**Background**
Hobby builders and small workshops make plotters, camera sliders and test rigs from 20 mm V-slot aluminium profile. They need a ready-built, belt-driven linear actuator rail that bolts into such a frame. It is a cheap product, so cost matters a great deal. We expect to sell 300 a year.

**Goals**
- Working travel: 210 mm. Longer versions should reuse as many pieces as possible.
- Thrust: 11 N at the carriage.
- Payload, centred on the carriage: 2 kg with the rail level, 1 kg lifted with the rail upright.
- Speed: 167 mm/s.
- Commanded step: 0.05 mm or finer with a driver at 16 microsteps.
- Play from wear can be taken out with hand tools, without stripping the carriage.

**Constraints**
- The guide is standard 20 x 20 V-slot profile, so that buyers' own brackets fit it.
- The actuator is held by M5 tee nuts in the underside slot, on a 20 mm wide support. At least 200 mm of that slot stays free.
- The motor is a NEMA 17 stepper: 42 mm square, 48 mm long, 5 mm shaft standing out 24 mm, 0.44 N m holding torque. Its rated side load is 28 N at 20 mm from the flange.
- Payloads fix to M5 holes on a 10 mm grid. They may overhang both ends, so nothing fixed may stand above the carriage's top face.
- Overall size: within 460 x 75 x 90 mm, without the cable. Mass: under 800 g.
- A hand that pushes the motor along the rail with 100 N must not bend anything.
- Use is indoors, in light workshop dust.
- The host machine supplies the 24 V stepper driver, the homing switch and the stop button. It also catches an upright load when power is cut.

# The design

## What the carriage has to pull

The upright lift sets the thrust. A 1 kg payload and a carriage of about 0.11 kg weigh 1.11 × 9.81 = 10.9 N, which leaves 0.1 N of the 11 N target for friction and acceleration. I count on half the motor's holding torque while it runs, 220 N mm.

Two other loads size the structure. One is a stall, when the full 440 N mm reaches the belt. The other is the 100 N push on the motor.

## Where the motor and the belt can go

The underside slot must stay free for mounting, and payloads must pass over both ends. Those two demands settle most of the layout.

| Choice | Taken | Alternative | Why it loses |
|---|---|---|---|
| Motor | Under one end, shaft up | On top, shaft down | The load face is only 5.5 mm above the rail; a 48 mm motor would block the payload |
| Belt plane | Level, through the side slots' height | Upright, in the top and bottom slots | The return run fills the mounting slot |
| Return run | In the side slot, behind the wheels | Outside the wheels | The wheels reach 32 mm from the centreline, so both ends need extra idlers |
| Pulley | 30 teeth | 20 teeth | Pitch radius 6.4 mm draws the loaded run in through the slot's throat |
| Wheels | Three | Four | Two wheels on one side would take both belt anchors' places and need a second adjuster |

The motor's flange, a 3 mm plate and the rail stack up so that the belt, wheels and slots share one plane, 61 mm above the motor's rear. With its hub flush with the shaft's end, the pulley has its track centred there.

## Thirty teeth, and what the motor gives

The pitch radius is 30 × 2 / 2π = 9.55 mm. At the pulley the tooth tips then run 8.6 mm from the centreline, just outside the throat, which starts at 8.5 mm.

| Travel axis | Needed | Available |
|---|---|---|
| Running thrust | 11 N | 220 / 9.55 = 23 N |
| Stall | – | 440 / 9.55 = 46 N |
| Speed | 167 mm/s | 167 mm/s at 167 rpm, 60 mm a turn |
| Step | 0.05 mm | 60 / 3,200 = 0.019 mm |

There is no reducer.

## Belt tension against the motor's bearing

The belt is an open 6 mm GT2 length. Each run is set to 11 N by pulling the idler plate outward with 22 N before its screws are tightened.

The motor's bearing sets that figure. The belt runs 13 mm from the flange, and the shaft is rated for 28 × 20 = 560 N mm. At 22 N a run it would see 44 × 13 = 572 N mm at rest, and about 64 × 13 = 830 at full thrust toward the motor. At 11 N a run it sees 22 × 13 = 286 at rest, and (22 + 11 × (712 − 56) / 768) × 13 = 408 at the 11 N that the brief asks. The motor's full 23 N would give (64 − 22) × 13 = 546, too near 560 to count on.

The price is a run that slackens sooner. The worst place is the motor's end of the travel, where the short run is about 56 of 768 mm. It goes slack at 11 × 768 / 712 = 11.9 N, where 22 N a run would hold it taut to 23.7 N. The upright lift must therefore be tried with the motor at the bottom.

## Three wheels in two V grooves

Two wheels on fixed axles, 40 mm apart, run in one side slot. The third runs midway in the other. Their 45° flanks match the slots' 90° mouths.

The two fixed treads lie 2 mm inside the rail's face and press the return run inward as they pass. The 6 mm belt has 0.1 mm a side in the 6.2 mm throat, so it may brush the lips; a running test must show how its edges wear.

The belt pulls 14.5 mm off the centreline. At 23 N that changes each fixed wheel's load by 23 × 14.5 / 40 = 8.3 N, so for the belt alone the single wheel needs 17 N of preload to keep all three seated; a payload calls for more. An eccentric with 0.6 mm of throw sets it. Only 2.5 mm is open between rail and carriage plate, so it takes a stamped 10 mm spanner, 2 mm thick. The belt clamp has a recess for that spanner.

Each wheel holds two shielded 625 bearings with a 1 mm shim between their inner rings. The axle screw can then be tightened hard without loading the balls.

## End plates that take a shove

The motor hangs from a 3 mm plate, weakest across the first row of rail holes, where 23.1 mm of width is left. With the belt slack, a push toward the rail gives 100 × 49.5 / 34.7 = 143 MPa there; a tight belt relieves it. 6061-T6 yields near 276 MPa. At 2 mm the same push gives about 320 MPa and the plate starts to yield.

Two M5 screws at 1,000 N each hold a plate by 2 × 1,000 × 0.15 = 300 N of friction. The belt can pull the idler with at most 114 N.

## Anchoring the belt

Each end loops round a post in the clamp and returns tooth in tooth with itself through a 1.9 mm throat. No loose clamp plates are needed.

At a stall one run carries up to 11 + 46 = 57 N, 3.2 mm from the post's root. A plain 4 mm round post would see 29 MPa. Drawn out to a 6 mm teardrop it sees about 18 MPa by estimate, which a pull test must confirm.

## Made without tooling

At 300 a year no mould or press tool pays.

| Piece | Material | Process | What it asks of the shape |
|---|---|---|---|
| Rail | 6063-T6 | Standard extrusion, sawn, anodised | Square ends only |
| Motor, idler and carriage plates | 6061-T6 | Laser cut, tumbled, anodised | Flat; one 3 mm sheet |
| Belt clamp | PA12 | Powder printed | Grooves open, for powder removal |
| Tyres, idler wheel | Acetal | Turned in one chucking | A rib bore that lets a tool through to the far bearing seat |
| Wheel and idler spacers | 6061-T6 | Turned | Plain sleeves |
| Eccentric spacer | Stainless 303 | Turned from hexagon bar, bored off centre in a jig | Hexagon is the bar's own |

Motor, pulley, belt, bearings, shims, screws, nuts, inserts and plugs are bought. The carriage plate's wheel holes are reamed. Five M5 holes over the rail are tapped, because no nut fits there; screws may go in 5 mm.

The four-core lead plugs into the fixed motor, so no cable flexes.

## Assembly and service

1. Press bearings and shims into the wheels, and build the carriage.
2. Fit motor and pulley to one plate, and the idler to the other.
3. Roll the carriage onto the rail, slide both ends' tee nuts into the bottom slot, tighten the motor plate, and set the eccentric.
4. Slide the clamp round the single wheel and screw it on.
5. Thread the belt, push its loops over the posts, pull the idler plate out and tighten it.
6. Plug in the lead and run the full stroke.

For a new belt, loosen the idler plate and repeat step 5.

## Check against the brief

| Target | Verdict |
|---|---|
| Travel 210 mm | Met: 219 mm between stops |
| Longer versions | Met: only rail and belt change |
| Thrust 11 N | The motor gives 23 N by calculation. Both runs stay taut at 11 N only with at least 10.2 N set in each: not shown until the set tension is measured |
| Payload 2 kg level, 1 kg upright | Not shown: upright, friction and acceleration have 1 N before the short run slackens. Preload to be worked out; wheels, preload and the upright lift at 11 N a run to be tested |
| 167 mm/s | To be tested for torque at speed |
| Step 0.05 mm | Met as commanded: 0.019 mm |
| Play adjustable in place | Met: the eccentric has 0.5 mm left to take up, by spanner with the clamp on |
| V-slot guide, NEMA 17 motor, M5 grid | Met: 20 x 20 mm profile, 42 x 48 mm motor, holes 10 mm apart |
| 200 mm of slot free, 20 mm support | Met: 265 mm |
| Nothing fixed above the load face | Met: highest point 3.5 mm below |
| 460 x 75 x 90 mm | Met: 417 x 65 x 78 mm |
| Under 800 g | Met by estimate: 710 g |
| Motor side load, 28 N at 20 mm | Met at 11 N of thrust: 408 N mm against 560; a stall exceeds it |
| 100 N push | Met: 143 MPa against 276 |
| Workshop dust | To be tested; only bearing shields keep it out |
| Low cost | Not costed; quotes for 300 a year are needed before release |

Weak spots that stay open:
- The end stops are a wheel's lock nut against a plate, with 0.5 mm of overlap and the axle's tip behind it. They are meant for a stall's 46 N, for which the axle's bending is still to be worked out; they are no home reference and won't stop a falling load.
- Screw heads stand up to 1.7 mm above the load face, so a flat payload needs relief or washers there. The buyer has yet to be asked if that will do.
- A stall toward the motor loads its shaft with (22 + 46 × 656 / 768) × 13 = 797 N mm, above the rated 560. Either the motor's maker allows that peak, or the driver's current must come down.

Open points:
- Release waits for the upright trial with the motor at the bottom: the short run goes slack at 11.9 N, only 1 N above the 10.9 N that hangs on it. Even without friction that allows just 0.9 m/s². Work out both first; if they need more, the belt tension must rise and the shaft's load be reworked.

design.py (build123d, millimetres) builds the pieces and their assembly, and ends with product, the parts list, where each made piece names the folder of its shop programs. Its other words: bodies: what moves as one, the first standing still; joins: how the copies of a body hold; joints: a tree, each at 0 in the pose drawn; flexible: thin and springy; stops: copies that meet at the end of a range; couples: gears, screws, belts and cables; cables: drawn only; order: each copy with the way it comes from, and how far; show: about six seconds of the product at work; stands: false if it is held, hung or bolted down; mounted: what a wall, door or bench holds; bends: pressed aside as the other moves; in_place: wound, tied or threaded where it sits; carries: the load of its use; yearly: how many are made in a year; spec: the ratings, loads, sizes and flows of such a product; drives: what moves each axis; tools: tool points with their payload. Part 1 of 2:

FILE: design.py
"""Belt-driven V-slot 2020 linear actuator: a NEMA 17 stepper draws a three-wheel carriage along the rail."""

import math

from build123d import *


# The motor's axis is x = y = 0 and its rear face z = 0; the rail runs toward -x, the belt clamp lies at -y.

# Rail: V-slot 2020 profile
RAIL_L = 350  # the series is cut to length; 600 gives 460 of working travel
RAIL_UNUSED = 140  # taken by the carriage and the end plates
RAIL_W = 20
RAIL_CORNER_R = 0.5
RAIL_ROOT_R = 0.4
RAIL_LIP_R = 0.2  # the belt's return run passes between the lips
RAIL_BORE = 4.2  # core size of M5
RAIL_CORE = 7.8
RAIL_WEB = 1.5
RAIL_LIP = 1.8
SLOT_MOUTH = 9.2  # 90 degree V
SLOT_THROAT = 6.2
SLOT_CHAMBER = 11
SLOT_NOTCH = 0.3  # centre line in the slot's floor
RAIL_SETBACK = 21  # from the motor's axis to the rail's end

# Plates
PLATE_T = 3
PLATE_R = 3
M5_HOLE = 5.3  # ISO 273, fine
M3_SLOT_W = 3.4  # ISO 273, medium
GRID = 10  # V-slot hole grid
END_PLATE_W = 39
END_ROWS = (32, 52)  # from the shaft or the idler's axle to the rows of rail holes
END_PLATE_TAIL = 60
MOTOR_PLATE_NOSE = 20
MOTOR_PLATE_BORE = 24.5  # clears the NEMA 17 boss
MOTOR_SLOT_INNER = 26  # NEMA 14 screw square
MOTOR_SLOT_OUTER = 31.5  # just past the NEMA 17 screw square; the ends lie under the screws' heads
IDLER_PLATE_NOSE = 7
IDLER_OVERHANG = 14  # from the rail's end to the idler's axle
CARRIAGE_W = 65
WHEEL_ROW = 20  # from the rail's centre to the wheels' axles
WHEEL_BASE = 40
AXLE_HOLE = 5.1  # reamed
ECCENTRIC_HOLE = 7.2  # reamed
HOLE_CHAMFER = 0.3
LONG_SLOT_X = 20
LONG_SLOT_L = 25
SHORT_SLOT_X = 27.5
SHORT_SLOT_L = 10
SHORT_SLOT_PITCH = 20

# Ball bearing 625 and its shims
BEARING_BORE = 5
BEARING_D = 16
BEARING_W = 5
BEARING_INNER_D = 8.5
BEARING_PLAY = 0.02  # radial, between the rings
BEARING_SHIELD_D = 13
BEARING_RECESS = 0.3
BEARING_SEAM = 0.5  # wide and deep: where the shield is rolled into the outer ring
SHIM_D = 10  # DIN 988
SHIM_T = 1

# Wheels
WHEEL_W = 10.2
TYRE_D = 24
TYRE_TREAD = 5.2  # the flat between the 45 degree flanks
SEAT_D = 15.92  # press fit on bearing 625
SEAT_LEAD = 0.3
RIB_D = 10.5  # between the two outer rings; its bore centres the shim to 0.25, so that the axle's tip finds it
IDLER_FLANGE_D = 22
IDLER_TRACK_D = 18
IDLER_TRACK_W = 6.4  # keeps the belt within 0.2 of the slot's middle
IDLER_EDGE = 0.3

# Spacers
SPACER_D = 10
SPACER_BORE = 5.1
SPACER_H = 6
SPACER_EDGE = 0.3
ECCENTRIC_AF = 10
ECCENTRIC_SPIGOT_D = 7.15  # slip fit in the carriage plate
ECCENTRIC_SPIGOT_H = 2.5
ECCENTRIC_BORE = 5.05  # reamed
ECCENTRIC_THROW = 0.6
ECCENTRIC_SETTING = 6  # degrees past the middle, which presses the tyres into their grooves
ECCENTRIC_CONE = 30  # the chamfer over the hexagon's corners

# Belt: GT2, 6 wide
BELT_PITCH = 2
BELT_W = 6
BELT_BACK = 0.38  # from the pitch line out to the back
BELT_LAND = 0.25  # from the pitch line in to the land
BELT_TOOTH_H = 0.71
BELT_TOOTH = ((0.68, 0), (0.48, 0.47), (0.22, BELT_TOOTH_H))  # half a tooth: half width, depth below the land
BELT_MESH = 1.5  # between the pitch lines of two strands that lie tooth in tooth
BELT_TAIL = 7  # each tail runs on so far beyond the clamp
# Both runs stay taut up to 11.9 N of thrust all along the travel. At 11 N of thrust they load the motor's shaft with 408 N mm, within its rated 28 N at 20 from the flange.
BELT_TENSION = 11  # N in each run

# Pulley: GT2, 30 teeth
PULLEY_TEETH = 30  # 60 of travel a turn
PULLEY_GROOVE_DEPTH = 0.75
PULLEY_GROOVE_MOUTH = 1.55  # at the pitch circle
PULLEY_GROOVE_R = 0.55
PULLEY_FLANGE_D = 22
PULLEY_FLANGE_T = 1
PULLEY_FLANGE_EDGE = 0.2
PULLEY_FACE = 7
PULLEY_HUB_D = 15
PULLEY_HUB_L = 6.5
PULLEY_EDGE = 0.3
SET_SCREW_L = 4
SET_SCREW_ANGLES = (90, 180)  # the first bears on the shaft's flat

# Belt clamp, measured from the carriage's centre
CLAMP_L = 63
CLAMP_FACE_L = 44
CLAMP_SHOULDER_X = 27
CLAMP_FACE_Y = -30
CLAMP_SHOULDER_Y = -27
CLAMP_BACK_Y = -11
CLAMP_BLEND_R = 4
CLAMP_BRIDGE_T = 6.5
CLAMP_POCKET_R = 16
CLAMP_FORK_W = 13  # passes the eccentric spacer
# A stamped 10 mm spanner (2 thick, head 20 wide at 15 degrees), slid in over the rail between or outside the wheel spacers, sets the eccentric with the clamp on.
CLAMP_SPANNER_W = 32  # room for its head
CLAMP_SPANNER_Y = -28.5
CLAMP_SWEEP_W = 60  # room for its handle, at the clamp's back
CLAMP_SWEEP_Y = -19  # where the room starts to widen
CLAMP_SCREW_Y = -23
CLAMP_GROOVE_DEPTH = 6.2
CLAMP_GROOVE_W = 1.7  # for one strand, round the post
CLAMP_THROAT_W = 1.9  # squeezes the two meshed strands, which close to 2.1; they cannot ride over each other under 2.7
CLAMP_TAIL_Y = -13  # pitch line of the belt's tail
CLAMP_POST_X = 20.5
CLAMP_POST_D = 4
CLAMP_LOOP_R = 3  # pitch line round the post
CLAMP_THROAT_X = 27  # from here outward the two strands lie tooth in tooth
CLAMP_THROAT_R = 2
CLAMP_POST_TIP_R = 0.5
CLAMP_TEETH = 7  # round each post, in mesh with the belt
CLAMP_TOOTH = (0.9, 0.6)  # wide at the root and at the tip
CLAMP_TOOTH_H = 0.6
CLAMP_HEAD_OUT = 0.65  # round the post: the belt's teeth are squeezed 0.3 to pass it, and snap in behind it
CLAMP_HEAD_T = 1
CLAMP_HEAD_PLAY = 0.2  # to the belt's edge
INSERT_D = 4
INSERT_L = 6
INSERT_HOLE_DEPTH = 7.5

# Screws and nuts
M5, M5_PITCH = 5, 0.8
M3, M3_PITCH = 3, 0.5
LOW_HEAD_D, LOW_HEAD_H, LOW_HEAD_KEY = 9, 1.5, 3
BUTTON_D, BUTTON_H, BUTTON_RIM, BUTTON_TOP, BUTTON_KEY = 5.7, 1.65, 0.25, 2.6, 2  # ISO 7380 M3
PAN_D, PAN_H, PAN_CROSS = 5.6, 2.4, (3, 0.7, 1.5)  # ISO 7045 M3
SET_SCREW_KEY = 1.5
NUT_AF, NUT_HEX_H, NUT_H, NUT_COLLAR_D, NUT_ROLL_R = 8, 3.5, 5, 7.5, 0.6  # DIN 985 M5
NUT_RING = (6, 0.3)  # the nylon ring in the collar's mouth: across, sunk
WHEEL_SCREW_L = 28
IDLER_SCREW_L = 25
PLATE_SCREW_L = 8
MOTOR_SCREW_L = 6
CLAMP_SCREW_L = 8
TEE_L, TEE_W, TEE_T, TEE_BEVEL, TEE_NECK, TEE_R = 10, 5.8, 3.1, 1, 1.3, 2.6  # hammer nut for slot 6

# Motor: NEMA 17, 48 long
MOTOR_TORQUE = 440  # N mm, holding
MOTOR_W = 42
MOTOR_L = 48
MOTOR_SQUARE = 31
MOTOR_BOSS_D = 22
MOTOR_BOSS_H = 2
FRONT_CAP_T = 8
REAR_CAP_T = 10
CAP_CORNER_D = 54
CAP_CORNER_R = 2
CAP_EDGE = 0.5
CAP_FLOOR = 2.5
CAP_HUB_D = 19
CAP_PLAY = 0.1  # round the insulator
CAP_SHAFT_HOLE = 9
CAP_COUNTERBORE = (6, 3.5)
CAP_LIP_L = 4.5
CASE_SCREW_HOLE = 3.2
CASE_SCREW_L = 40
STACK_CORNER_D = 50
STACK_CORNER_R = 5
LAMINATION_T = 0.5
LAMINATION_SEAM = 0.08
STACK_NOTCH = (1, 0.4, 0.5)  # wide, deep, high; one in every fourth lamination
STACK_NOTCH_PITCH = 2
LABEL = (25, 15, 0.1, 2)  # wide, high, thick, corner radius
SHAFT_D = 5
SHAFT_OUT = 24
SHAFT_FLAT = 4.5
SHAFT_FLAT_L = 15
POLES, POLE_TEETH, ROTOR_TEETH = 8, 6, 50
YOKE_AF = 36.4
POLE_W = 4.2
STATOR_BORE = 26.2
SHOE_D = 29.6
SHOE_ANGLE = 39
TOOTH_GAP = (0.7, 0.9)  # deep, wide
ROTOR_D = 26
ROTOR_CORE_L = 13
MAGNET_D, MAGNET_T = 23, 2
ROTOR_SPACER_D, ROTOR_SPACER_L = 8, 3.5
LINER_T = 0.4
INSULATOR_RIM_H = 5.8
COIL_WIRE_D = 0.4
COIL_BUILD = 3.2
WAVE_D, WAVE_BORE, WAVE_T, WAVE_H = 15.6, 12.8, 0.2, 0.9  # for bearing 625

# Socket, board and lead: JST PH at the motor, JST XH at the driver
BOARD_L, BOARD_T, BOARD_Z = 10, 1, 3.2
SOCKET_L, SOCKET_W, SOCKET_H = 7.6, 16, 5.8
SOCKET_OUT = 5  # stands out of the motor's side
SOCKET_DEPTH = 5
SOCKET_WINDOW = (3.5, 9)
PH_PITCH, PH_WAYS, PIN_W, PIN_L = 2, 6, 0.5, 3.4
CONTACT_GAP = 0.45  # the sprung contacts squeeze the pins
PH_PLUG = (6.9, 13.8, 4.5)
PH_USED = (0, 2, 3, 5)  # black, green, blue, red
PHASE_ENDS = (6, 4, 5, 3)  # the poles on which they end
XH_PITCH = 2.5
XH_PLUG = (7.5, 10.7, 4.1)
PLUG_FLANGE = (0.8, 1)  # long, proud of each side
PLUG_KEY = (0.8, 0.6)  # wide, high
PLUG_WINDOW = (3, 1, 0.8)  # for a contact's lance: long, wide, deep
CORE_D = 1.3
CORE_HOLE = (1.4, 2.5)  # across, deep
CORE_PITCH = 1.4
CORE_COLOURS = ("black plastic", "#12907c plastic", "#1c4fc0 plastic", "#d0283c plastic")

# Places that follow from the sizes
STACK_L = MOTOR_L - FRONT_CAP_T - REAR_CAP_T
STACK_MID = REAR_CAP_T + STACK_L / 2
MOTOR_HOLES = [(x * MOTOR_SQUARE / 2, y * MOTOR_SQUARE / 2) for x in (1, -1) for y in (1, -1)]
MOTOR_BEARING_Z = (CAP_FLOOR, 2 * STACK_MID - CAP_FLOOR - BEARING_W)
SOCKET_X = -MOTOR_W / 2 - SOCKET_OUT
SOCKET_Z = BOARD_Z + BOARD_T + SOCKET_H / 2
PIN_Y = [(k - (PH_WAYS - 1) / 2) * PH_PITCH for k in range(PH_WAYS)]
RAIL_Z = MOTOR_L + PLATE_T  # the rail's underside
MID_Z = RAIL_Z + RAIL_W / 2  # the plane of side slots, wheels and belt
WHEEL_STACK = 2 * BEARING_W + SHIM_T
STACK_LOW, STACK_HIGH = MID_Z - WHEEL_STACK / 2, MID_Z + WHEEL_STACK / 2
CARRIAGE_Z = STACK_HIGH + SHIM_T + SPACER_H  # the carriage plate's underside
LOAD_Z = CARRIAGE_Z + PLATE_T
CARRIAGE_X = -206
IDLER_X = -RAIL_SETBACK - RAIL_L - IDLER_OVERHANG
IDLER_SPACER_H = STACK_LOW - SHIM_T - RAIL_Z
CLAMP_H = CARRIAGE_Z - (MID_Z - BELT_W / 2)
PULLEY_R = PULLEY_TEETH * BELT_PITCH / (2 * math.pi)
PULLEY_L = 2 * PULLEY_FLANGE_T + PULLEY_FACE + PULLEY_HUB_L
PULLEY_Z = MOTOR_L + SHAFT_OUT - PULLEY_L  # the hub is flush with the shaft's end, which puts the track at MID_Z
IDLER_R = IDLER_TRACK_D / 2 + BELT_LAND + BELT_TOOTH_H
FIXED_WHEELS = [(WHEEL_BASE / 2, WHEEL_ROW), (-WHEEL_BASE / 2, WHEEL_ROW)]
SPARE_ECCENTRIC_HOLES = [(x, -y) for x, y in FIXED_WHEELS]  # for a four-wheel carriage
LOAD_HOLES = [(x, -WHEEL_ROW) for x in (-GRID, GRID)] + [(x, WHEEL_ROW) for x in (-GRID, 0, GRID)]
LOAD_THREADS = [(0, -GRID), (-GRID, 0), (0, 0), (GRID, 0), (0, GRID)]  # M5, for no nut fits over the rail; screws may go in 5 deep
RAIL_HOLES = [(-row, y) for row in END_ROWS for y in (-GRID, 0, GRID)]
SETTING = math.radians(ECCENTRIC_SETTING)
WHEELS = [(CARRIAGE_X + x, y) for x, y in [*FIXED_WHEELS, (ECCENTRIC_THROW * math.cos(SETTING), ECCENTRIC_THROW * math.sin(SETTING) - WHEEL_ROW)]]
AXLES = [*WHEELS, (IDLER_X, 0)]
RAIL_SCREWS_X = [-row for row in END_ROWS] + [IDLER_X + row for row in END_ROWS]
CLAMP_POST = (CLAMP_POST_X, CLAMP_TAIL_Y - CLAMP_LOOP_R)
CLAMP_SCREWS = [(side * SHORT_SLOT_X, CLAMP_SCREW_Y) for side in (1, -1)]
# The travel ends where the lock nut of a fixed wheel meets the corner of an end plate; the axle's end reaches on down past that corner.
STOP_REACH = WHEEL_BASE / 2 - PLATE_R + math.sqrt((PLATE_R + NUT_COLLAR_D / 2) ** 2 - (WHEEL_ROW - END_PLATE_W / 2 + PLATE_R) ** 2)
TRAVEL = (round(IDLER_X + END_PLATE_TAIL + STOP_REACH - CARRIAGE_X, 1), round(-END_PLATE_TAIL - STOP_REACH - CARRIAGE_X, 1))

UP = (Align.CENTER, Align.CENTER, Align.MIN)
DOWN = (Align.CENTER, Align.CENTER, Align.MAX)
OUTWARD = (Align.MIN, Align.CENTER)


# ---- Rail and plates


def rail_outline():
    """The corners of the section, (y, z, radius), counter-clockwise."""
    face, floor, slant = RAIL_W / 2, RAIL_CORE / 2, RAIL_WEB / math.sqrt(2)
    half_slot = [
        (floor, SLOT_NOTCH, 0),
        (floor, floor - slant, RAIL_ROOT_R),
        (SLOT_CHAMBER / 2 + slant, SLOT_CHAMBER / 2, RAIL_ROOT_R),
        (face - RAIL_LIP, SLOT_CHAMBER / 2, RAIL_ROOT_R),
        (face - RAIL_LIP, SLOT_THROAT / 2, RAIL_LIP_R),
        (face - (SLOT_MOUTH - SLOT_THROAT) / 2, SLOT_THROAT / 2, RAIL_LIP_R),
        (face, SLOT_MOUTH / 2, 0),
    ]
    quarter = [(floor - SLOT_NOTCH, 0, 0), *half_slot, (face, face, RAIL_CORNER_R), *[(v, u, r) for u, v, r in reversed(half_slot)]]
    return [(u * c - v * s, u * s + v * c, r) for c, s in ((1, 0), (0, 1), (-1, 0), (0, -1)) for u, v, r in quarter]


def make_rail():
    corners = rail_outline()
    with BuildPart() as rail:
        with BuildSketch(Plane.YZ) as section:
            Polygon(*[(y, z) for y, z, _ in corners], align=None)
            for radius in (RAIL_LIP_R, RAIL_ROOT_R, RAIL_CORNER_R):
                fillet([v for v in section.vertices() if any(r == radius and math.dist((v.X, v.Y), (y, z)) < 0.01 for y, z, r in corners)], radius)
            Circle(RAIL_BORE / 2, mode=Mode.SUBTRACT)
        extrude(amount=RAIL_L / 2, both=True)
    return rail.part


def end_plate_blank(nose):
    """What both end plates share: the outline and two rows of rail holes. The shaft or axle is at the origin."""
    with BuildSketch() as blank:
        with Locations(((nose - END_PLATE_TAIL) / 2, 0)):
            RectangleRounded(nose + END_PLATE_TAIL, END_PLATE_W, PLATE_R)
        with Locations(*RAIL_HOLES):
            Circle(M5_HOLE / 2, mode=Mode.SUBTRACT)
    return blank.sketch


def make_motor_plate():
    blank = end_plate_blank(MOTOR_PLATE_NOSE)
    inner, outer = MOTOR_SLOT_INNER / math.sqrt(2), MOTOR_SLOT_OUTER / math.sqrt(2)
    with BuildPart() as plate:
        with BuildSketch():
            add(blank)
            Circle(MOTOR_PLATE_BORE / 2, mode=Mode.SUBTRACT)
            with PolarLocations((inner + outer) / 2, 4, start_angle=45):
                SlotCenterToCenter(outer - inner, M3_SLOT_W, mode=Mode.SUBTRACT)
        extrude(amount=PLATE_T)
    return plate.part


def make_idler_plate():
    blank = end_plate_blank(IDLER_PLATE_NOSE)
    with BuildPart() as plate:
        extrude(blank, amount=PLATE_T)
        Hole(M5_HOLE / 2)
    return plate.part


def make_carriage_plate():
    with BuildPart() as plate:
        with BuildSketch():
            RectangleRounded(CARRIAGE_W, CARRIAGE_W, PLATE_R)
            with Locations(*LOAD_HOLES):
                Circle(M5_HOLE / 2, mode=Mode.SUBTRACT)
            with Locations(*SPARE_ECCENTRIC_HOLES):
                Circle(ECCENTRIC_HOLE / 2, mode=Mode.SUBTRACT)
            with GridLocations(2 * LONG_SLOT_X, 0, 2, 1):
                SlotOverall(LONG_SLOT_L, M5_HOLE, rotation=90, mode=Mode.SUBTRACT)
            with GridLocations(2 * SHORT_SLOT_X, SHORT_SLOT_PITCH, 2, 3):
                SlotOverall(SHORT_SLOT_L, M3_SLOT_W, rotation=90, mode=Mode.SUBTRACT)
        extrude(amount=PLATE_T)
        with Locations(*LOAD_THREADS):
            Hole(M5 / 2)
        with Locations(*[(x, y, PLATE_T) for x, y in FIXED_WHEELS]):
            CounterSinkHole(AXLE_HOLE / 2, AXLE_HOLE / 2 + HOLE_CHAMFER, counter_sink_angle=90)
        with Locations(Location((0, -WHEEL_ROW, 0), (180, 0, 0))):  # the eccentric's spigot enters from below
            CounterSinkHole(ECCENTRIC_HOLE / 2, ECCENTRIC_HOLE / 2 + HOLE_CHAMFER, counter_sink_angle=90)
    return plate.part


# ---- Turned pieces


def wheel_bore():
    """Half section of the two bearing seats and the rib between them, (r, z) from the top down."""
    upper = [(SEAT_D / 2 + SEAT_LEAD, WHEEL_W / 2), (SEAT_D / 2, WHEEL_W / 2 - SEAT_LEAD), (SEAT_D / 2, SHIM_T / 2), (RIB_D / 2, SHIM_T / 2)]
    return upper + [(r, -z) for r, z in reversed(upper)]


def make_tyre():
    side_r = TYRE_D / 2 - (WHEEL_W - TYRE_TREAD) / 2
    with BuildPart() as tyre:
        with BuildSketch(Plane.XZ):
            Polygon(*wheel_bore(), (side_r, -WHEEL_W / 2), (TYRE_D / 2, -TYRE_TREAD / 2), (TYRE_D / 2, TYRE_TREAD / 2), (side_r, WHEEL_W / 2), align=None)
        revolve(axis=Axis.Z)
    return tyre.part


def make_idler_wheel():
    rim = IDLER_FLANGE_D / 2
    flange = [(IDLER_TRACK_D / 2, IDLER_TRACK_W / 2), (rim, IDLER_TRACK_W / 2), (rim, WHEEL_W / 2 - IDLER_EDGE), (rim - IDLER_EDGE, WHEEL_W / 2)]
    with BuildPart() as wheel:
        with BuildSketch(Plane.XZ):
            Polygon(*wheel_bore(), *[(r, -z) for r, z in reversed(flange)], *flange, align=None)
        revolve(axis=Axis.Z)
    return wheel.part


def spacer(height):
    with BuildPart() as sleeve:
        Cylinder(SPACER_D / 2, height, align=UP)
        chamfer(sleeve.edges().filter_by(GeomType.CIRCLE), SPACER_EDGE)
        with Locations((0, 0, height)):
            CounterSinkHole(SPACER_BORE / 2, SPACER_BORE / 2 + SPACER_EDGE, counter_sink_angle=90)
    return sleeve.part


def make_wheel_spacer():
    return spacer(SPACER_H)


def make_idler_spacer():
    return spacer(IDLER_SPACER_H)


def make_eccentric_spacer():
    flat, corner, spigot = ECCENTRIC_AF / 2, ECCENTRIC_AF / math.sqrt(3), ECCENTRIC_SPIGOT_D / 2
    cone, top = (corner - flat) * math.tan(math.radians(ECCENTRIC_CONE)), SPACER_H + ECCENTRIC_SPIGOT_H
    with BuildPart() as eccentric:
        with BuildSketch(Plane.XZ):
            Polygon((0, 0), (flat, 0), (corner, cone), (corner, SPACER_H - cone), (flat, SPACER_H), (spigot, SPACER_H), (spigot, top - SPACER_EDGE), (spigot - SPACER_EDGE, top), (0, top), align=None)
        revolve(axis=Axis.Z)
        with BuildSketch():
            RegularPolygon(flat, 6, major_radius=False)
        extrude(amount=top, mode=Mode.INTERSECT)
        with Locations((0, ECCENTRIC_THROW, top)):  # toward a flat, so that a corner faces the spanner at the middle setting
            Hole(ECCENTRIC_BORE / 2)
    return eccentric.part


# ---- Belt and belt clamp


def wrap(circles):
    """A taut line round circles (x, y, r); it turns left where r is positive. Gives runs and arcs by turns: (length, x, y, heading, curvature)."""
    legs = []
    for (x0, y0, r0), (x1, y1, r1) in zip(circles, circles[1:]):
        apart = math.hypot(x1 - x0, y1 - y0)
        heading = math.atan2(y1 - y0, x1 - x0) - math.asin((r1 - r0) / apart)
        if legs:
            before = legs[-1][3]
            turn = math.copysign(1, r0) * (heading - before) % math.tau
            legs.append((turn * abs(r0), x0 + r0 * math.sin(before), y0 - r0 * math.cos(before), before, 1 / r0))
        legs.append((math.sqrt(apart**2 - (r1 - r0) ** 2), x0 + r0 * math.sin(heading), y0 - r0 * math.cos(heading), heading, 0))
    return legs


def along(legs, s, left=0):
    """The point that lies s along such a line, and so far to its left."""
    for k, (length, x, y, heading, bend) in enumerate(legs):
        if s <= length or k == len(legs) - 1:
            break
        s -= length
    now = heading + bend * s
    dx, dy = ((math.sin(now) - math.sin(heading)) / bend, (math.cos(heading) - math.cos(now)) / bend) if bend else (s * math.cos(heading), s * math.sin(heading))
    return x + dx - left * math.sin(now), y + dy + left * math.cos(now)


def beside(legs, left):
    """The lines and arcs that run beside such a line."""
    edges = []
    for leg in legs:
        start, middle, end = [(*along([leg], leg[0] * f, left), 0) for f in (0, 0.5, 1)]
        edges.append(Edge.make_three_point_arc(start, middle, end) if leg[4] else Edge.make_line(start, end))
    return edges


def belt_end(centre, side):
    """The circles that one end of the belt passes at the clamp: the tail's tip, post, throat, and the place where it leaves the tail."""
    strand, tip = CLAMP_TAIL_Y - BELT_MESH, CLAMP_L / 2 + BELT_TAIL
    circles = [(tip, CLAMP_TAIL_Y, 0), (*CLAMP_POST, CLAMP_LOOP_R), (CLAMP_THROAT_X, strand - CLAMP_THROAT_R, -CLAMP_THROAT_R), (tip, strand + CLAMP_LOOP_R, CLAMP_LOOP_R)]
    return [(centre + side * x, y, r) for x, y, r in circles]


def belt_line():
    """The pitch line: from the clamp round the pulley, behind the fixed wheels, round the idler and back to the clamp."""
    treads = [(x, y, -TYRE_D / 2 - BELT_BACK) for x, y in WHEELS[:2]]
    return wrap([*belt_end(CARRIAGE_X, 1), (0, 0, PULLEY_R), *treads, (IDLER_X, 0, IDLER_R), *reversed(belt_end(CARRIAGE_X, -1))])


def length_of(legs):
    return sum(leg[0] for leg in legs)


def belt_teeth():
    """How far along the pitch line each tooth lies. At both ends the tail's teeth fall into the gaps of the working strand."""
    loop = length_of(wrap(belt_end(0, 1)))
    first = BELT_PITCH / 2 + math.remainder((loop - BELT_PITCH / 2) / 2, BELT_PITCH / 2)
    span = length_of(belt_line()) - 2 * first
    count = round(span / BELT_PITCH)
    return [first + k * span / count for k in range(count + 1)]


def pulley_phase():
    """The direction in which the belt's first tooth on the pulley lies."""
    legs = belt_line()
    on_pulley = 2 * len(belt_end(0, 1)) - 1  # a run and an arc for each circle before it
    start, heading = length_of(legs[:on_pulley]), legs[on_pulley][3]
    return math.degrees(heading + (min(s for s in belt_teeth() if s >= start) - start) / PULLEY_R) - 90


def make_belt():
    """An open length, drawn in place with its teeth inward. It is tensioned by pulling the idler plate along the rail."""
    legs = belt_line()
    total = length_of(legs)
    tooth = [(-u, depth) for u, depth in BELT_TOOTH] + list(reversed(BELT_TOOTH))
    toothed = [along(legs, s + u, BELT_LAND + depth) for s in belt_teeth() for u, depth in tooth]
    inside = [along(legs, 0, -BELT_BACK), along(legs, 0, BELT_LAND), *toothed, along(legs, total, BELT_LAND), along(legs, total, -BELT_BACK)]
    outline = Wire([*beside(legs, -BELT_BACK), *Wire.make_polygon(inside, close=False).edges()])
    with BuildPart() as belt:
        extrude(Face(outline), amount=BELT_W, dir=(0, 0, 1))
    return belt.part


def clamp_post():
    """The teardrop that one end of the belt is looped round, without its teeth."""
    (x, y), post_r, flank = CLAMP_POST, CLAMP_POST_D / 2, wrap(belt_end(0, 1))[2][3]
    tip, top, low = (x + post_r / math.tan(flank / 2), y + post_r), (x, y + post_r), (x + post_r * math.sin(flank), y - post_r * math.cos(flank))
    with BuildSketch() as post:
        with BuildLine():
            Polyline(low, tip, top)
            ThreePointArc(top, (x - post_r, y), low)
        make_face()
        fillet(post.vertices().sort_by(Axis.X)[-1], CLAMP_POST_TIP_R)
    return post.sketch


def clamp_groove(post):
    """The groove that takes one end of the belt: the room round the post, and the throat."""
    legs = wrap(belt_end(0, 1))
    behind = (BELT_MESH - CLAMP_THROAT_W) / 2
    wall, mouth = beside(legs, behind), [along(legs, s, behind) for s in (length_of(legs), 0)]
    with BuildSketch() as groove:
        with BuildLine():
            add(wall)
            Line(*mouth)
        make_face()
        offset(post, amount=CLAMP_GROOVE_W, mode=Mode.ADD)
    return groove.sketch


def make_belt_clamp():
    """Its underside is z = 0; x and y are the carriage's. Each end of the belt is pushed over a headed, toothed post and into the tight throat."""
    post = clamp_post()
    groove = clamp_groove(post)
    half = [(CLAMP_FACE_L / 2, CLAMP_FACE_Y), (CLAMP_SHOULDER_X, CLAMP_SHOULDER_Y), (CLAMP_L / 2, CLAMP_SHOULDER_Y), (CLAMP_L / 2, CLAMP_BACK_Y)]
    spanner = [(CLAMP_SPANNER_W / 2, CLAMP_SPANNER_Y), (CLAMP_SPANNER_W / 2, CLAMP_SWEEP_Y), (CLAMP_SWEEP_W / 2, CLAMP_BACK_Y)]
    post_r, step = CLAMP_POST_D / 2, math.degrees(BELT_PITCH / CLAMP_LOOP_R)
    tooth = [(0, CLAMP_TOOTH[0] / 2), (post_r, CLAMP_TOOTH[0] / 2), (post_r + CLAMP_TOOTH_H, CLAMP_TOOTH[1] / 2)]
    shoulder = Plane.XY.offset(-CLAMP_HEAD_PLAY)
    with BuildPart() as clamp:
        with BuildSketch() as plan:
            Polygon(*half, *[(-x, y) for x, y in reversed(half)], align=None)
            fillet([v for v in plan.vertices() if abs(v.X) < CLAMP_L / 2], CLAMP_BLEND_R)
        extrude(amount=CLAMP_H)
        with Locations((0, -WHEEL_ROW)):  # room for the wheel
            Cylinder(CLAMP_POCKET_R, CLAMP_H - CLAMP_BRIDGE_T, align=UP, mode=Mode.SUBTRACT)
        with BuildSketch():  # the fork round the eccentric spacer
            SlotCenterPoint((0, CLAMP_BACK_Y), (0, -WHEEL_ROW), CLAMP_FORK_W)
        extrude(amount=CLAMP_H, mode=Mode.SUBTRACT)
        with BuildSketch(Plane.XY.offset(CLAMP_H)) as room:  # for the spanner, down to the rail's top
            Polygon(*spanner, *[(-x, y) for x, y in reversed(spanner)], align=None)
            fillet([v for v in room.vertices() if v.Y < CLAMP_BACK_Y], CLAMP_BLEND_R)
        extrude(amount=RAIL_Z + RAIL_W - CARRIAGE_Z, mode=Mode.SUBTRACT)
        with BuildSketch():
            add(groove)
            mirror(about=Plane.YZ)
        extrude(amount=CLAMP_GROOVE_DEPTH, mode=Mode.SUBTRACT)
        with BuildSketch(Plane.YZ.offset(CLAMP_POST_X)):  # the throat's lead-in
            with Locations((CLAMP_TAIL_Y - BELT_MESH / 2, 0)):
                RegularPolygon(CLAMP_THROAT_W / 2 + HOLE_CHAMFER, 4)
        lead_in = extrude(amount=CLAMP_L / 2, mode=Mode.SUBTRACT)
        mirror(lead_in, about=Plane.YZ, mode=Mode.SUBTRACT)
        with BuildSketch(shoulder):  # the posts and their teeth
            add(post)
            with Locations(CLAMP_POST), PolarLocations(0, CLAMP_TEETH, 90, CLAMP_TEETH * step):
                Polygon(*[(u, -v) for u, v in tooth], *reversed(tooth), align=None)
            mirror(about=Plane.YZ)
        extrude(amount=CLAMP_HEAD_PLAY + CLAMP_GROOVE_DEPTH)
        with BuildSketch(shoulder):  # their heads
            offset(post, amount=CLAMP_HEAD_OUT, mode=Mode.ADD)
            mirror(about=Plane.YZ)
        extrude(amount=-CLAMP_HEAD_T)
        chamfer(clamp.edges().group_by(Axis.Z)[0], CLAMP_HEAD_T / 2)
        with Locations(*[(x, y, CLAMP_H) for x, y in CLAMP_SCREWS]):
            CounterSinkHole(INSERT_D / 2, INSERT_D / 2 + HOLE_CHAMFER, INSERT_HOLE_DEPTH, counter_sink_angle=90)
    return clamp.part


# ---- Bought parts


def make_pulley():
    """The lower flange stands on z = 0, the hub points up."""
    tip_r, hub_z = PULLEY_R - BELT_LAND, PULLEY_L - PULLEY_HUB_L
    root_x = tip_r - PULLEY_GROOVE_DEPTH
    with BuildSketch() as groove:
        with BuildLine():
            flank = (root_x + PULLEY_GROOVE_R / 2, PULLEY_GROOVE_R)
            Polyline(flank, (PULLEY_R, PULLEY_GROOVE_MOUTH / 2), (PULLEY_R, -PULLEY_GROOVE_MOUTH / 2), (flank[0], -flank[1]))
            ThreePointArc(flank, (root_x, 0), (flank[0], -flank[1]))
        make_face()
    with BuildPart() as pulley:
        with Locations((0, 0, 0), (0, 0, PULLEY_FLANGE_T + PULLEY_FACE)):
            Cylinder(PULLEY_FLANGE_D / 2, PULLEY_FLANGE_T, align=UP)
        chamfer(pulley.edges().filter_by(GeomType.CIRCLE), PULLEY_FLANGE_EDGE)
        with BuildSketch(Plane.XY.offset(PULLEY_FLANGE_T)):
            Circle(tip_r)
            with PolarLocations(0, PULLEY_TEETH, pulley_phase()):
                add(groove.sketch, mode=Mode.SUBTRACT)
        extrude(amount=PULLEY_FACE)
        with Locations((0, 0, hub_z)):
            Cylinder(PULLEY_HUB_D / 2, PULLEY_HUB_L, align=UP)
        Hole(SHAFT_D / 2)
        chamfer([*pulley.edges().group_by(Axis.Z)[-1], pulley.edges().group_by(Axis.Z)[0].sort_by(SortBy.RADIUS)[0]], PULLEY_EDGE)
        with Locations(*[set_screw_place(angle, 0) for angle in SET_SCREW_ANGLES]):
            Cylinder(M3 / 2, PULLEY_HUB_D, align=UP, mode=Mode.SUBTRACT)
    return pulley.part


def set_screw_place(angle, radius):
    """A place in the pulley's hub, with z pointing outward."""
    return Rot(0, 0, angle) * Pos(radius, 0, PULLEY_L - PULLEY_HUB_L / 2) * Rot(0, 90, 0)


def make_inner_ring():
    return ring(BEARING_INNER_D, BEARING_BORE, BEARING_W)


def make_outer_ring():
    with BuildPart() as outer:
        Cylinder(BEARING_D / 2, BEARING_W, align=UP)
        chamfer(outer.edges().filter_by(GeomType.CIRCLE), BEARING_RECESS)
        Hole(BEARING_INNER_D / 2 + BEARING_PLAY)
        with Locations((0, 0, 0), (0, 0, BEARING_W - BEARING_RECESS)):
            Cylinder(BEARING_SHIELD_D / 2, BEARING_RECESS, align=UP, mode=Mode.SUBTRACT)
        with BuildSketch(Plane.XZ):
            with Locations(*[(BEARING_SHIELD_D / 2, z) for z in (0, BEARING_W - BEARING_SEAM)]):
                Rectangle(BEARING_SEAM, BEARING_SEAM, align=(Align.MAX, Align.MIN))
        revolve(axis=Axis.Z, mode=Mode.SUBTRACT)
    return outer.part


def ring(outside, bore, height):
    with BuildPart() as part:
        Cylinder(outside / 2, height, align=UP)
        Hole(bore / 2)
    return part.part


def make_shim():
    return ring(SHIM_D, SPACER_BORE, SHIM_T)


def make_insert():
    with BuildPart() as insert:
        Cylinder(INSERT_D / 2, INSERT_L, align=DOWN)
        Hole(M3 / 2)
    return insert.part


def make_low_head_screw(length):
    with BuildPart() as screw:
        Cylinder(LOW_HEAD_D / 2, LOW_HEAD_H, align=UP)
        fillet(screw.edges().group_by(Axis.Z)[-1], LOW_HEAD_H / 3)
        Cylinder(M5 / 2, length, align=DOWN)
        chamfer(screw.edges().group_by(Axis.Z)[0], M5_PITCH / 2)
        with BuildSketch(Plane.XY.offset(LOW_HEAD_H)):
            RegularPolygon(LOW_HEAD_KEY / 2, 6, major_radius=False)
        extrude(amount=-LOW_HEAD_KEY * 2 / 3, mode=Mode.SUBTRACT)
    return screw.part


def make_button_screw(length):
    tip = M3_PITCH * 0.7
    with BuildPart() as screw:
        with BuildSketch(Plane.XZ):
            with BuildLine():
                Polyline((BUTTON_TOP / 2, BUTTON_H), (0, BUTTON_H), (0, -length), (M3 / 2 - tip, -length), (M3 / 2, tip - length), (M3 / 2, 0), (BUTTON_D / 2, 0), (BUTTON_D / 2, BUTTON_RIM))
                RadiusArc((BUTTON_TOP / 2, BUTTON_H), (BUTTON_D / 2, BUTTON_RIM), M3)
            make_face()
        revolve(axis=Axis.Z)
        with BuildSketch(Plane.XY.offset(BUTTON_H)):
            RegularPolygon(BUTTON_KEY / 2, 6, major_radius=False)
        extrude(amount=-BUTTON_KEY * 2 / 3, mode=Mode.SUBTRACT)
    return screw.part


def make_set_screw():
    with BuildPart() as screw:
        Cylinder(M3 / 2, SET_SCREW_L, align=DOWN)
        chamfer(screw.edges().group_by(Axis.Z)[0], M3_PITCH * 0.7)
        with BuildSketch():
            RegularPolygon(SET_SCREW_KEY / 2, 6, major_radius=False)
        extrude(amount=-SET_SCREW_KEY, mode=Mode.SUBTRACT)
    return screw.part


def make_lock_nut():
    flat, corner, cone = NUT_AF / 2, NUT_AF / math.sqrt(3), NUT_HEX_H / 10
    with BuildPart() as nut:
        with BuildSketch(Plane.XZ) as section:
            Polygon((M5 / 2, 0), (flat, 0), (corner, cone), (corner, NUT_HEX_H - cone), (flat, NUT_HEX_H), (NUT_COLLAR_D / 2, NUT_HEX_H), (NUT_COLLAR_D / 2, NUT_H), (M5 / 2, NUT_H), align=None)
            fillet(section.vertices().group_by(Axis.Y)[-1].sort_by(Axis.X)[-1], NUT_ROLL_R)
        revolve(axis=Axis.Z)
        with BuildSketch():
            RegularPolygon(flat, 6, major_radius=False)
        extrude(amount=NUT_H, mode=Mode.INTERSECT)
        with Locations((0, 0, NUT_H)):
            Cylinder(NUT_RING[0] / 2, NUT_RING[1], align=DOWN, mode=Mode.SUBTRACT)
    return nut.part


def make_tee_nut():
    """Its shoulders bear on the slot's lips at z = 0."""
    with BuildPart() as nut:
        with BuildSketch() as head:
            Rectangle(TEE_W, TEE_L)
            fillet([v for v in head.vertices() if v.X * v.Y > 0], TEE_R)
        extrude(amount=-TEE_T)
        with BuildSketch(Plane.YZ) as section:
            Rectangle(TEE_L, TEE_T, align=(Align.CENTER, Align.MAX))
            chamfer(section.vertices().group_by(Axis.Y)[0], TEE_BEVEL)
        extrude(amount=TEE_W, both=True, mode=Mode.INTERSECT)
        with BuildSketch() as neck:
            Rectangle(TEE_W, TEE_W)
            fillet([v for v in neck.vertices() if v.X * v.Y > 0], TEE_R)
        extrude(amount=TEE_NECK)
        Hole(M5 / 2)
    return nut.part


def plug(size, ways):
    """A crimp housing: it is pushed toward +x, its nose at the origin, and the cores leave at the back."""
    length, width, height = size
    with BuildPart() as housing:
        Box(length, width, height, align=(Align.MAX, Align.CENTER, Align.CENTER))
        chamfer(housing.edges().group_by(Axis.X)[-1], HOLE_CHAMFER)
        with Locations((PLUG_FLANGE[0] / 2 - length, 0, 0)):
            Box(PLUG_FLANGE[0], width + 2 * PLUG_FLANGE[1], height)
        with Locations(*[(-length, side * (SOCKET_WINDOW[1] / 2 - PLUG_KEY[0]), height / 2) for side in (1, -1)]):  # two ribs key it
            Box(length - SOCKET_DEPTH + SOCKET_WINDOW[0], *PLUG_KEY, align=(Align.MIN, Align.CENTER, Align.MIN))
        with Locations(*[(0, y, -height / 2) for y in ways]):
            Box(*PLUG_WINDOW, align=(Align.MAX, Align.CENTER, Align.MIN), mode=Mode.SUBTRACT)
        with BuildSketch(Plane.YZ):  # the contacts grip the pins here
            with Locations(*[(y, 0) for y in ways]):
                Rectangle(CONTACT_GAP, CONTACT_GAP)
        extrude(amount=-PIN_L - PIN_W, mode=Mode.SUBTRACT)
        with BuildSketch(Plane.YZ.offset(-length)):
            with Locations(*[(y, 0) for y in ways]):
                Circle(CORE_HOLE[0] / 2)
        extrude(amount=CORE_HOLE[1], mode=Mode.SUBTRACT)
    return housing.part


def make_motor_plug():
    return plug(PH_PLUG, PIN_Y)


def make_driver_plug():
    return plug(XH_PLUG, [(k - 1.5) * XH_PITCH for k in range(4)])


# ---- The motor, bought whole; its caps, stator, shaft and board are drawn where they lie in it


def motor_outline(corner_d, blend_r):
    with BuildSketch() as outline:
        Rectangle(MOTOR_W, MOTOR_W)
        Circle(corner_d / 2, mode=Mode.INTERSECT)
        fillet(outline.vertices(), blend_r)
    return outline.sketch


def cap_hollow():
    """The room for the coils' ends, round the bearing's hub."""
    with BuildSketch() as hollow:
        RegularPolygon(YOKE_AF / 2 + CAP_PLAY, POLES, major_radius=False, rotation=180 / POLES)
        Circle(CAP_HUB_D / 2, mode=Mode.SUBTRACT)
    return hollow.sketch


def make_motor_front_cap():
    outline, hollow, joint = motor_outline(CAP_CORNER_D, CAP_CORNER_R), cap_hollow(), Plane.XY.offset(MOTOR_L - FRONT_CAP_T)
    with BuildPart() as cap:
        with BuildSketch(joint):
            add(outline)
        extrude(amount=FRONT_CAP_T)
        chamfer(cap.edges().group_by(Axis.Z)[-1], CAP_EDGE)
        with Locations((0, 0, MOTOR_L)):
            Cylinder(MOTOR_BOSS_D / 2, MOTOR_BOSS_H, align=UP)
        chamfer(cap.edges().group_by(Axis.Z)[-1], CAP_EDGE)
        with BuildSketch(joint):
            add(hollow)
        extrude(amount=INSULATOR_RIM_H + CAP_PLAY, mode=Mode.SUBTRACT)
        with Locations((0, 0, MOTOR_BEARING_Z[1] + BEARING_W + WAVE_H)):
            Cylinder(BEARING_D / 2, MOTOR_L, align=DOWN, mode=Mode.SUBTRACT)
        Hole(CAP_SHAFT_HOLE / 2)
        with Locations(*MOTOR_HOLES):
            Hole(M3 / 2)
    return cap.part


def make_motor_rear_cap():
    outline, hollow = motor_outline(CAP_CORNER_D, CAP_CORNER_R), cap_hollow()
    with BuildPart() as cap:
        extrude(outline, amount=REAR_CAP_T)
        chamfer(cap.edges().group_by(Axis.Z)[0], CAP_EDGE)
        with BuildSketch():  # the lip that guards the board
            with Locations((-MOTOR_W / 2, 0)):
                RectangleRounded(2 * CAP_LIP_L, SOCKET_W, CAP_EDGE)
        extrude(amount=BOARD_Z)
        with BuildSketch(Plane.XY.offset(CAP_FLOOR)):
            add(hollow)
        extrude(amount=REAR_CAP_T, mode=Mode.SUBTRACT)
        with Locations((-MOTOR_W / 2, 0, BOARD_Z)):
            Box(BOARD_L, SOCKET_W, REAR_CAP_T, align=UP, mode=Mode.SUBTRACT)
        with Locations((0, 0, CAP_FLOOR)):
            Cylinder(BEARING_D / 2, REAR_CAP_T, align=UP, mode=Mode.SUBTRACT)
        Hole(CAP_SHAFT_HOLE / 2)
        with Locations(*[Location((x, y, 0), (180, 0, 0)) for x, y in MOTOR_HOLES]):
            CounterBoreHole(CASE_SCREW_HOLE / 2, CAP_COUNTERBORE[0] / 2, CAP_COUNTERBORE[1])
    return cap.part


def poles(lining):
    """The eight poles with their shoes, grown by a lining."""
    with BuildSketch() as shoe:
        Circle(SHOE_D / 2 + lining)
        Polygon((0, 0), *[(SHOE_D, side * SHOE_D * math.tan(math.radians(SHOE_ANGLE / 2))) for side in (-1, 1)], align=None, mode=Mode.INTERSECT)
        Rectangle(YOKE_AF / 2, POLE_W + 2 * lining, align=OUTWARD)
        Circle(SHOE_D / 2 - lining if lining else STATOR_BORE / 2, mode=Mode.SUBTRACT)
    with BuildSketch() as star:
        with PolarLocations(0, POLES):
            add(shoe.sketch)
    return star.sketch


def make_motor_stator():
    outline, star = motor_outline(STACK_CORNER_D, STACK_CORNER_R), poles(0)
    corner_r = STACK_CORNER_D / 2
    with BuildPart() as stator:
        with BuildSketch(Plane.XY.offset(REAR_CAP_T)):
            add(outline)
            RegularPolygon(YOKE_AF / 2, POLES, major_radius=False, rotation=180 / POLES, mode=Mode.SUBTRACT)
            add(star)
            with Locations(*[Rot(0, 0, 360 * (pole / POLES + (gap - POLE_TEETH / 2 + 1) / ROTOR_TEETH)) * Pos(STATOR_BORE / 2, 0) for pole in range(POLES) for gap in range(POLE_TEETH - 1)]):
                Rectangle(2 * TOOTH_GAP[0], TOOTH_GAP[1], mode=Mode.SUBTRACT)
            with Locations(*MOTOR_HOLES):
                Circle(CASE_SCREW_HOLE / 2, mode=Mode.SUBTRACT)
        extrude(amount=STACK_L)
        with BuildSketch(Plane.XZ):  # the laminations show at the corners
            with Locations(*[(corner_r, REAR_CAP_T + k * LAMINATION_T) for k in range(1, round(STACK_L / LAMINATION_T))]):
                RegularPolygon(LAMINATION_SEAM, 4)
        revolve(axis=Axis.Z, mode=Mode.SUBTRACT)
        with Locations((0, 0, STACK_MID)), PolarLocations(MOTOR_W / 2, 4):
            with Locations(*[(0, 0, z) for z in range(1 - STACK_L // 2, STACK_L // 2, STACK_NOTCH_PITCH)]):
                Box(2 * STACK_NOTCH[1], STACK_NOTCH[0], STACK_NOTCH[2], mode=Mode.SUBTRACT)
    return stator.part


def make_motor_insulator():
    """It covers one end of the stack, at z = 0, and lines the slots down to the middle"""
    bare, lined = poles(0), poles(LINER_T)
    with BuildSketch() as rim:
        RegularPolygon(YOKE_AF / 2, POLES, major_radius=False, rotation=180 / POLES)
        RegularPolygon(YOKE_AF / 2 - LINER_T, POLES, major_radius=False, rotation=180 / POLES, mode=Mode.SUBTRACT)
    with BuildPart() as insulator:
        with BuildSketch():
            add([rim.sketch, lined])
        extrude(amount=LINER_T)
        with BuildSketch():
            add([rim.sketch, lined])
            add(bare, mode=Mode.SUBTRACT)
        extrude(amount=LINER_T - STACK_L / 2)
        extrude(rim.sketch, amount=INSULATOR_RIM_H, dir=(0, 0, 1))
        with BuildSketch():  # the cheeks that keep the coils off the rotor
            add(lined)
            Circle(SHOE_D / 2 + LINER_T, mode=Mode.INTERSECT)
        extrude(amount=LINER_T + COIL_BUILD)
    return insulator.part


def make_motor_coil():
    """Wound round the pole on +x"""
    inner, outer = SHOE_D / 2 + LINER_T, YOKE_AF / 2 - LINER_T
    width, length = POLE_W + 2 * LINER_T, STACK_L + 2 * LINER_T
    with BuildPart() as coil:
        with BuildSketch(Plane.YZ.offset(inner)):
            RectangleRounded(width + 2 * COIL_BUILD, length + 2 * COIL_BUILD, COIL_BUILD)
            Rectangle(width, length, mode=Mode.SUBTRACT)
        extrude(amount=outer - inner)
    return coil.part


def make_motor_rotor_core():
    with BuildPart() as core:
        with BuildSketch():
            Circle(ROTOR_D / 2)
            Circle(SHAFT_D / 2, mode=Mode.SUBTRACT)
            with PolarLocations(ROTOR_D / 2, ROTOR_TEETH):
                Rectangle(2 * TOOTH_GAP[0], TOOTH_GAP[1], mode=Mode.SUBTRACT)
        extrude(amount=ROTOR_CORE_L)
    return core.part


def make_motor_magnet():
    return ring(MAGNET_D, SHAFT_D, MAGNET_T)


def make_motor_rotor_spacer():
    return ring(ROTOR_SPACER_D, SHAFT_D, ROTOR_SPACER_L)


def make_motor_shaft():
    end = MOTOR_L + SHAFT_OUT
    with BuildPart() as shaft:
        with Locations((0, 0, CAP_FLOOR)):
            Cylinder(SHAFT_D / 2, end - CAP_FLOOR, align=UP)
        chamfer(shaft.edges().filter_by(GeomType.CIRCLE), HOLE_CHAMFER)
        with Locations((0, SHAFT_FLAT, end)):
            Box(SHAFT_D, SHAFT_D, SHAFT_FLAT_L, align=DOWN, mode=Mode.SUBTRACT)
    return shaft.part


def make_motor_wave_washer():
    """Three waves, at its working height"""
    rise, turns = (WAVE_H - WAVE_T) / 2, [math.radians(a) for a in range(0, 360, 10)]
    rims = [Edge.make_spline([(d / 2 * math.cos(a), d / 2 * math.sin(a), rise + rise * math.cos(3 * a)) for a in turns], periodic=True) for d in (WAVE_BORE, WAVE_D)]
    with BuildPart() as washer:
        extrude(Face.make_surface_from_curves(*rims), amount=WAVE_T, dir=(0, 0, 1))
    return washer.part


def make_motor_case_screw():
    span, width, depth = PAN_CROSS
    with BuildPart() as screw:
        Cylinder(PAN_D / 2, PAN_H, align=UP)
        fillet(screw.edges().group_by(Axis.Z)[-1], PAN_H / 2)
        Cylinder(M3 / 2, CASE_SCREW_L, align=DOWN)
        with BuildSketch(Plane.XY.offset(PAN_H)):
            Rectangle(span, width)
            Rectangle(width, span)
        extrude(amount=-depth, mode=Mode.SUBTRACT)
    return screw.part

def make_motor_board():
    """It joins the coils' ends to the socket's pins."""
    with BuildPart() as board:
        with Locations((-MOTOR_W / 2 - CAP_LIP_L + BOARD_L / 2, 0, BOARD_Z)):
            Box(BOARD_L, SOCKET_W, BOARD_T, align=UP)
    return board.part


def make_motor_socket():
    """JST S6B-PH: its mouth is at the origin and opens toward -x."""
    with BuildPart() as socket:
        Box(SOCKET_L, SOCKET_W, SOCKET_H, align=(Align.MIN, Align.CENTER, Align.CENTER))
        with BuildSketch(Plane.YZ):
            Rectangle(PH_PLUG[1], PH_PLUG[2])
        extrude(amount=SOCKET_DEPTH, mode=Mode.SUBTRACT)
        Box(*SOCKET_WINDOW, SOCKET_H, align=(Align.MIN, Align.CENTER, Align.MIN), mode=Mode.SUBTRACT)  # keys the plug
        with BuildSketch(Plane.YZ.offset(SOCKET_DEPTH)):
            with Locations(*[(y, 0) for y in PIN_Y]):
                Rectangle(PIN_W, PIN_W)
        extrude(amount=-PIN_L)
    return socket.part


def make_motor_label():
    width, height, thickness, radius = LABEL
    with BuildPart() as label:
        with BuildSketch(Plane.XZ):
            RectangleRounded(width, height, radius)
        extrude(amount=thickness)
    return label.part


# ---- The lead, 1 m long: it leaves the motor, passes under the rail and lies loose on the bench; the host machine ties it down

LEAD_Z = CORE_D / 2
LEAD = [(-44, 0, 7), (-60, 4, 7), (-83, 16, 6), (-108, 36, 4), (-120, 86, LEAD_Z), (-127, 116, LEAD_Z), (-136, 140, LEAD_Z), (-130, 171, LEAD_Z), (-116, 203, LEAD_Z), (-99, 220, LEAD_Z), (-81, 243, LEAD_Z), (-48, 255, LEAD_Z),
        (-24, 270, LEAD_Z), (14, 280, LEAD_Z), (70, 286, LEAD_Z), (146, 282, LEAD_Z), (178, 250, LEAD_Z), (150, 216, LEAD_Z), (96, 200, LEAD_Z), (80, 170, LEAD_Z), (104, 144, LEAD_Z), (156, 138, LEAD_Z), (174, 104, LEAD_Z),
        (136, 78, LEAD_Z), (126, 46, LEAD_Z)]
DRIVER_PLUG = Pos(130, 8, XH_PLUG[2] / 2 + PLUG_KEY[1]) * Rot(0, 0, -80) * Rot(180, 0, 0)
MOTOR_PLUG = Pos(SOCKET_X + SOCKET_DEPTH, 0, SOCKET_Z)


def core_route(k):
    """Points and headings of the ribbon's k-th core, from its contact in one plug to that in the other."""
    start = (MOTOR_PLUG * Pos(CORE_HOLE[1] - PH_PLUG[0], PIN_Y[PH_USED[k]], 0)).position
    end = (DRIVER_PLUG * Pos(CORE_HOLE[1] - XH_PLUG[0], (k - 1.5) * XH_PITCH, 0)).position
    inward = (DRIVER_PLUG * Pos(1, 0, 0)).position - DRIVER_PLUG.position
    spine = [MOTOR_PLUG.position, *map(Vector, LEAD), DRIVER_PLUG.position]
    route = [(start + Vector(-x, 0, 0), Vector(-1, 0, 0)) for x in (0, 2 * CORE_HOLE[1])]
    for before, here, after in zip(spine, spine[1:], spine[2:]):
        heading = (after - before).normalized()
        if here.Z == LEAD_Z:
            heading = Vector(heading.X, heading.Y, 0).normalized()
        route.append((here + heading.cross(Vector(0, 0, 1)).normalized() * (k - 1.5) * CORE_PITCH, heading))
    route += [(end - inward * x, inward) for x in (2 * CORE_HOLE[1], 0)]
    return [["frame", list(point), list(heading)] for point, heading in route]


def coil_lead(y, pole):
    """One end of a phase, from its land on the motor's board round to the coil on that pole"""
    radius, board, coil = (SHOE_D + YOKE_AF) / 4, BOARD_Z + BOARD_T, REAR_CAP_T - LINER_T - COIL_BUILD
    start, end = math.pi - math.asin(y / radius), pole * math.tau / POLES
    way, steps = math.copysign(1, end - start), 3
    places = [(start + (end - start) * k / steps, board + (coil - board) * k / steps) for k in range(steps + 1)]
    slope = (coil - board) / (radius * abs(end - start))
    return [["frame", [radius * math.cos(a), radius * math.sin(a), z], [-way * math.sin(a), way * math.cos(a), slope]] for a, z in places]


if __name__ == "__main__":
    tyre, inner_ring, outer_ring, shim, lock_nut = make_tyre(), make_inner_ring(), make_outer_ring(), make_shim(), make_lock_nut()
    wheel_spacer, wheel_screw, plate_screw, tee_nut = make_wheel_spacer(), make_low_head_screw(WHEEL_SCREW_L), make_low_head_screw(PLATE_SCREW_L), make_tee_nut()
    motor_screw, clamp_screw, insert, set_screw = make_button_screw(MOTOR_SCREW_L), make_button_screw(CLAMP_SCREW_L), make_insert(), make_set_screw()
    insulator, coil, rotor_core, rotor_spacer, case_screw = make_motor_insulator(), make_motor_coil(), make_motor_rotor_core(), make_motor_rotor_spacer(), make_motor_case_screw()
    flip = Rot(180, 0, 0)
    bearing_places = [Pos(x, y, z) for x, y in AXLES for z in (STACK_LOW, STACK_HIGH - BEARING_W)]
    set_screw_tips = (SHAFT_FLAT - SHAFT_D / 2, SHAFT_D / 2)
    assembly = Compound(children=[
        Pos(-RAIL_SETBACK - RAIL_L / 2, 0, MID_Z) * make_rail(),  # Rail-1
        Pos(0, 0, MOTOR_L) * make_motor_plate(),  # Motor plate-1
        Pos(IDLER_X, 0, MOTOR_L) * Rot(0, 0, 180) * make_idler_plate(),  # Idler plate-1
        *[Pos(x, 0, MOTOR_L) * flip * plate_screw for x in RAIL_SCREWS_X],  # Plate screw
        *[Pos(x, 0, RAIL_Z + RAIL_LIP) * flip * tee_nut for x in RAIL_SCREWS_X],  # Tee nut
        Pos(CARRIAGE_X, 0, CARRIAGE_Z) * make_carriage_plate(),  # Carriage plate-1
        *[Pos(x, y, LOAD_Z) * wheel_screw for x, y in WHEELS],  # Wheel screw
        *[Pos(x, y, CARRIAGE_Z - SPACER_H) * wheel_spacer for x, y in WHEELS[:2]],  # Wheel spacer
        Pos(CARRIAGE_X, -WHEEL_ROW, CARRIAGE_Z - SPACER_H) * Rot(0, 0, ECCENTRIC_SETTING - 90) * make_eccentric_spacer(),  # Eccentric spacer-1
        *[Pos(x, y, MID_Z) * tyre for x, y in WHEELS],  # Tyre
        Pos(IDLER_X, 0, MID_Z) * make_idler_wheel(),  # Idler wheel-1
        *[place * inner_ring for place in bearing_places],  # Bearing inner ring
        *[place * outer_ring for place in bearing_places],  # Bearing outer ring
        *[Pos(x, y, MID_Z - SHIM_T / 2) * shim for x, y in AXLES],  # Shim
        *[Pos(x, y, STACK_HIGH) * shim for x, y in WHEELS],  # Shim
        Pos(IDLER_X, 0, STACK_LOW - SHIM_T) * shim,  # Shim-8
        *[Pos(x, y, STACK_LOW) * flip * lock_nut for x, y in WHEELS],  # Lock nut
        Pos(IDLER_X, 0, STACK_HIGH) * lock_nut,  # Lock nut-4
        Pos(IDLER_X, 0, RAIL_Z) * make_idler_spacer(),  # Idler spacer-1
        Pos(IDLER_X, 0, MOTOR_L) * flip * make_low_head_screw(IDLER_SCREW_L),  # Idler screw-1
        Pos(CARRIAGE_X, 0, CARRIAGE_Z - CLAMP_H) * make_belt_clamp(),  # Belt clamp-1
        *[Pos(CARRIAGE_X + x, y, CARRIAGE_Z) * insert for x, y in CLAMP_SCREWS],  # Insert
        *[Pos(CARRIAGE_X + x, y, LOAD_Z) * clamp_screw for x, y in CLAMP_SCREWS],  # Clamp screw
        Pos(0, 0, MID_Z - BELT_W / 2) * make_belt(),  # Belt-1
        Pos(0, 0, PULLEY_Z) * make_pulley(),  # Pulley-1
        *[Pos(0, 0, PULLEY_Z) * set_screw_place(angle, tip + SET_SCREW_L) * set_screw for angle, tip in zip(SET_SCREW_ANGLES, set_screw_tips)],  # Set screw
        *[Pos(x, y, RAIL_Z) * motor_screw for x, y in MOTOR_HOLES],  # Motor screw
        Pos() * make_motor_front_cap(),  # Motor front cap-1
        Pos() * make_motor_rear_cap(),  # Motor rear cap-1
        Pos() * make_motor_stator(),  # Motor stator-1
        *[place * insulator for place in (Pos(0, 0, REAR_CAP_T + STACK_L), Pos(0, 0, REAR_CAP_T) * flip)],  # Motor insulator
        *[Pos(0, 0, STACK_MID) * Rot(0, 0, k * 360 / POLES) * coil for k in range(POLES)],  # Motor coil
        Pos() * make_motor_shaft(),  # Motor shaft-1
        Pos(0, 0, STACK_MID + MAGNET_T / 2) * rotor_core,  # Motor rotor core-1
        Pos(0, 0, STACK_MID - MAGNET_T / 2 - ROTOR_CORE_L) * Rot(0, 0, 180 / ROTOR_TEETH) * rotor_core,  # Motor rotor core-2
        Pos(0, 0, STACK_MID - MAGNET_T / 2) * make_motor_magnet(),  # Motor magnet-1
        *[Pos(0, 0, z) * rotor_spacer for z in (MOTOR_BEARING_Z[0] + BEARING_W, MOTOR_BEARING_Z[1] - ROTOR_SPACER_L)],  # Motor rotor spacer
        *[Pos(0, 0, z) * inner_ring for z in MOTOR_BEARING_Z],  # Motor bearing inner ring
        *[Pos(0, 0, z) * outer_ring for z in MOTOR_BEARING_Z],  # Motor bearing outer ring
        Pos(0, 0, MOTOR_BEARING_Z[1] + BEARING_W) * make_motor_wave_washer(),  # Motor wave washer-1
        *[Pos(x, y, CAP_COUNTERBORE[1]) * flip * case_screw for x, y in MOTOR_HOLES],  # Motor case screw
        Pos() * make_motor_board(),  # Motor board-1
        Pos(SOCKET_X, 0, SOCKET_Z) * make_motor_socket(),  # Motor socket-1
        Pos(0, -MOTOR_W / 2, STACK_MID) * make_motor_label(),  # Motor label-1
        MOTOR_PLUG * make_motor_plug(),  # Motor plug-1
        DRIVER_PLUG * make_driver_plug(),  # Driver plug-1
    ])


def copies(name, *numbers):
    return [f"{name}-{n}" for n in numbers]


def thread(male, d, pitch, start, end):
    return {"male": male, "d": d, "pitch": pitch, "from": list(start), "to": list(end)}


def low_head_screw(length, grams):
    return {"bought": f"low-head socket screw M5 x {length}, head 9 x 1.5", "material": "bolt steel 23MnB4", "finish": "blackened steel", "grams": grams, "threads": [thread(True, M5, M5_PITCH, (0, 0, 0), (0, 0, -length))]}


def motor_part(material, finish, grams, **more):
    return {"bought": "NEMA 17 stepper motor 42BYGH48, 42 x 48, D shaft 5, 1.8 degrees, 1.7 A, 0.44 N m", "material": material, "finish": finish, "grams": grams, **more}
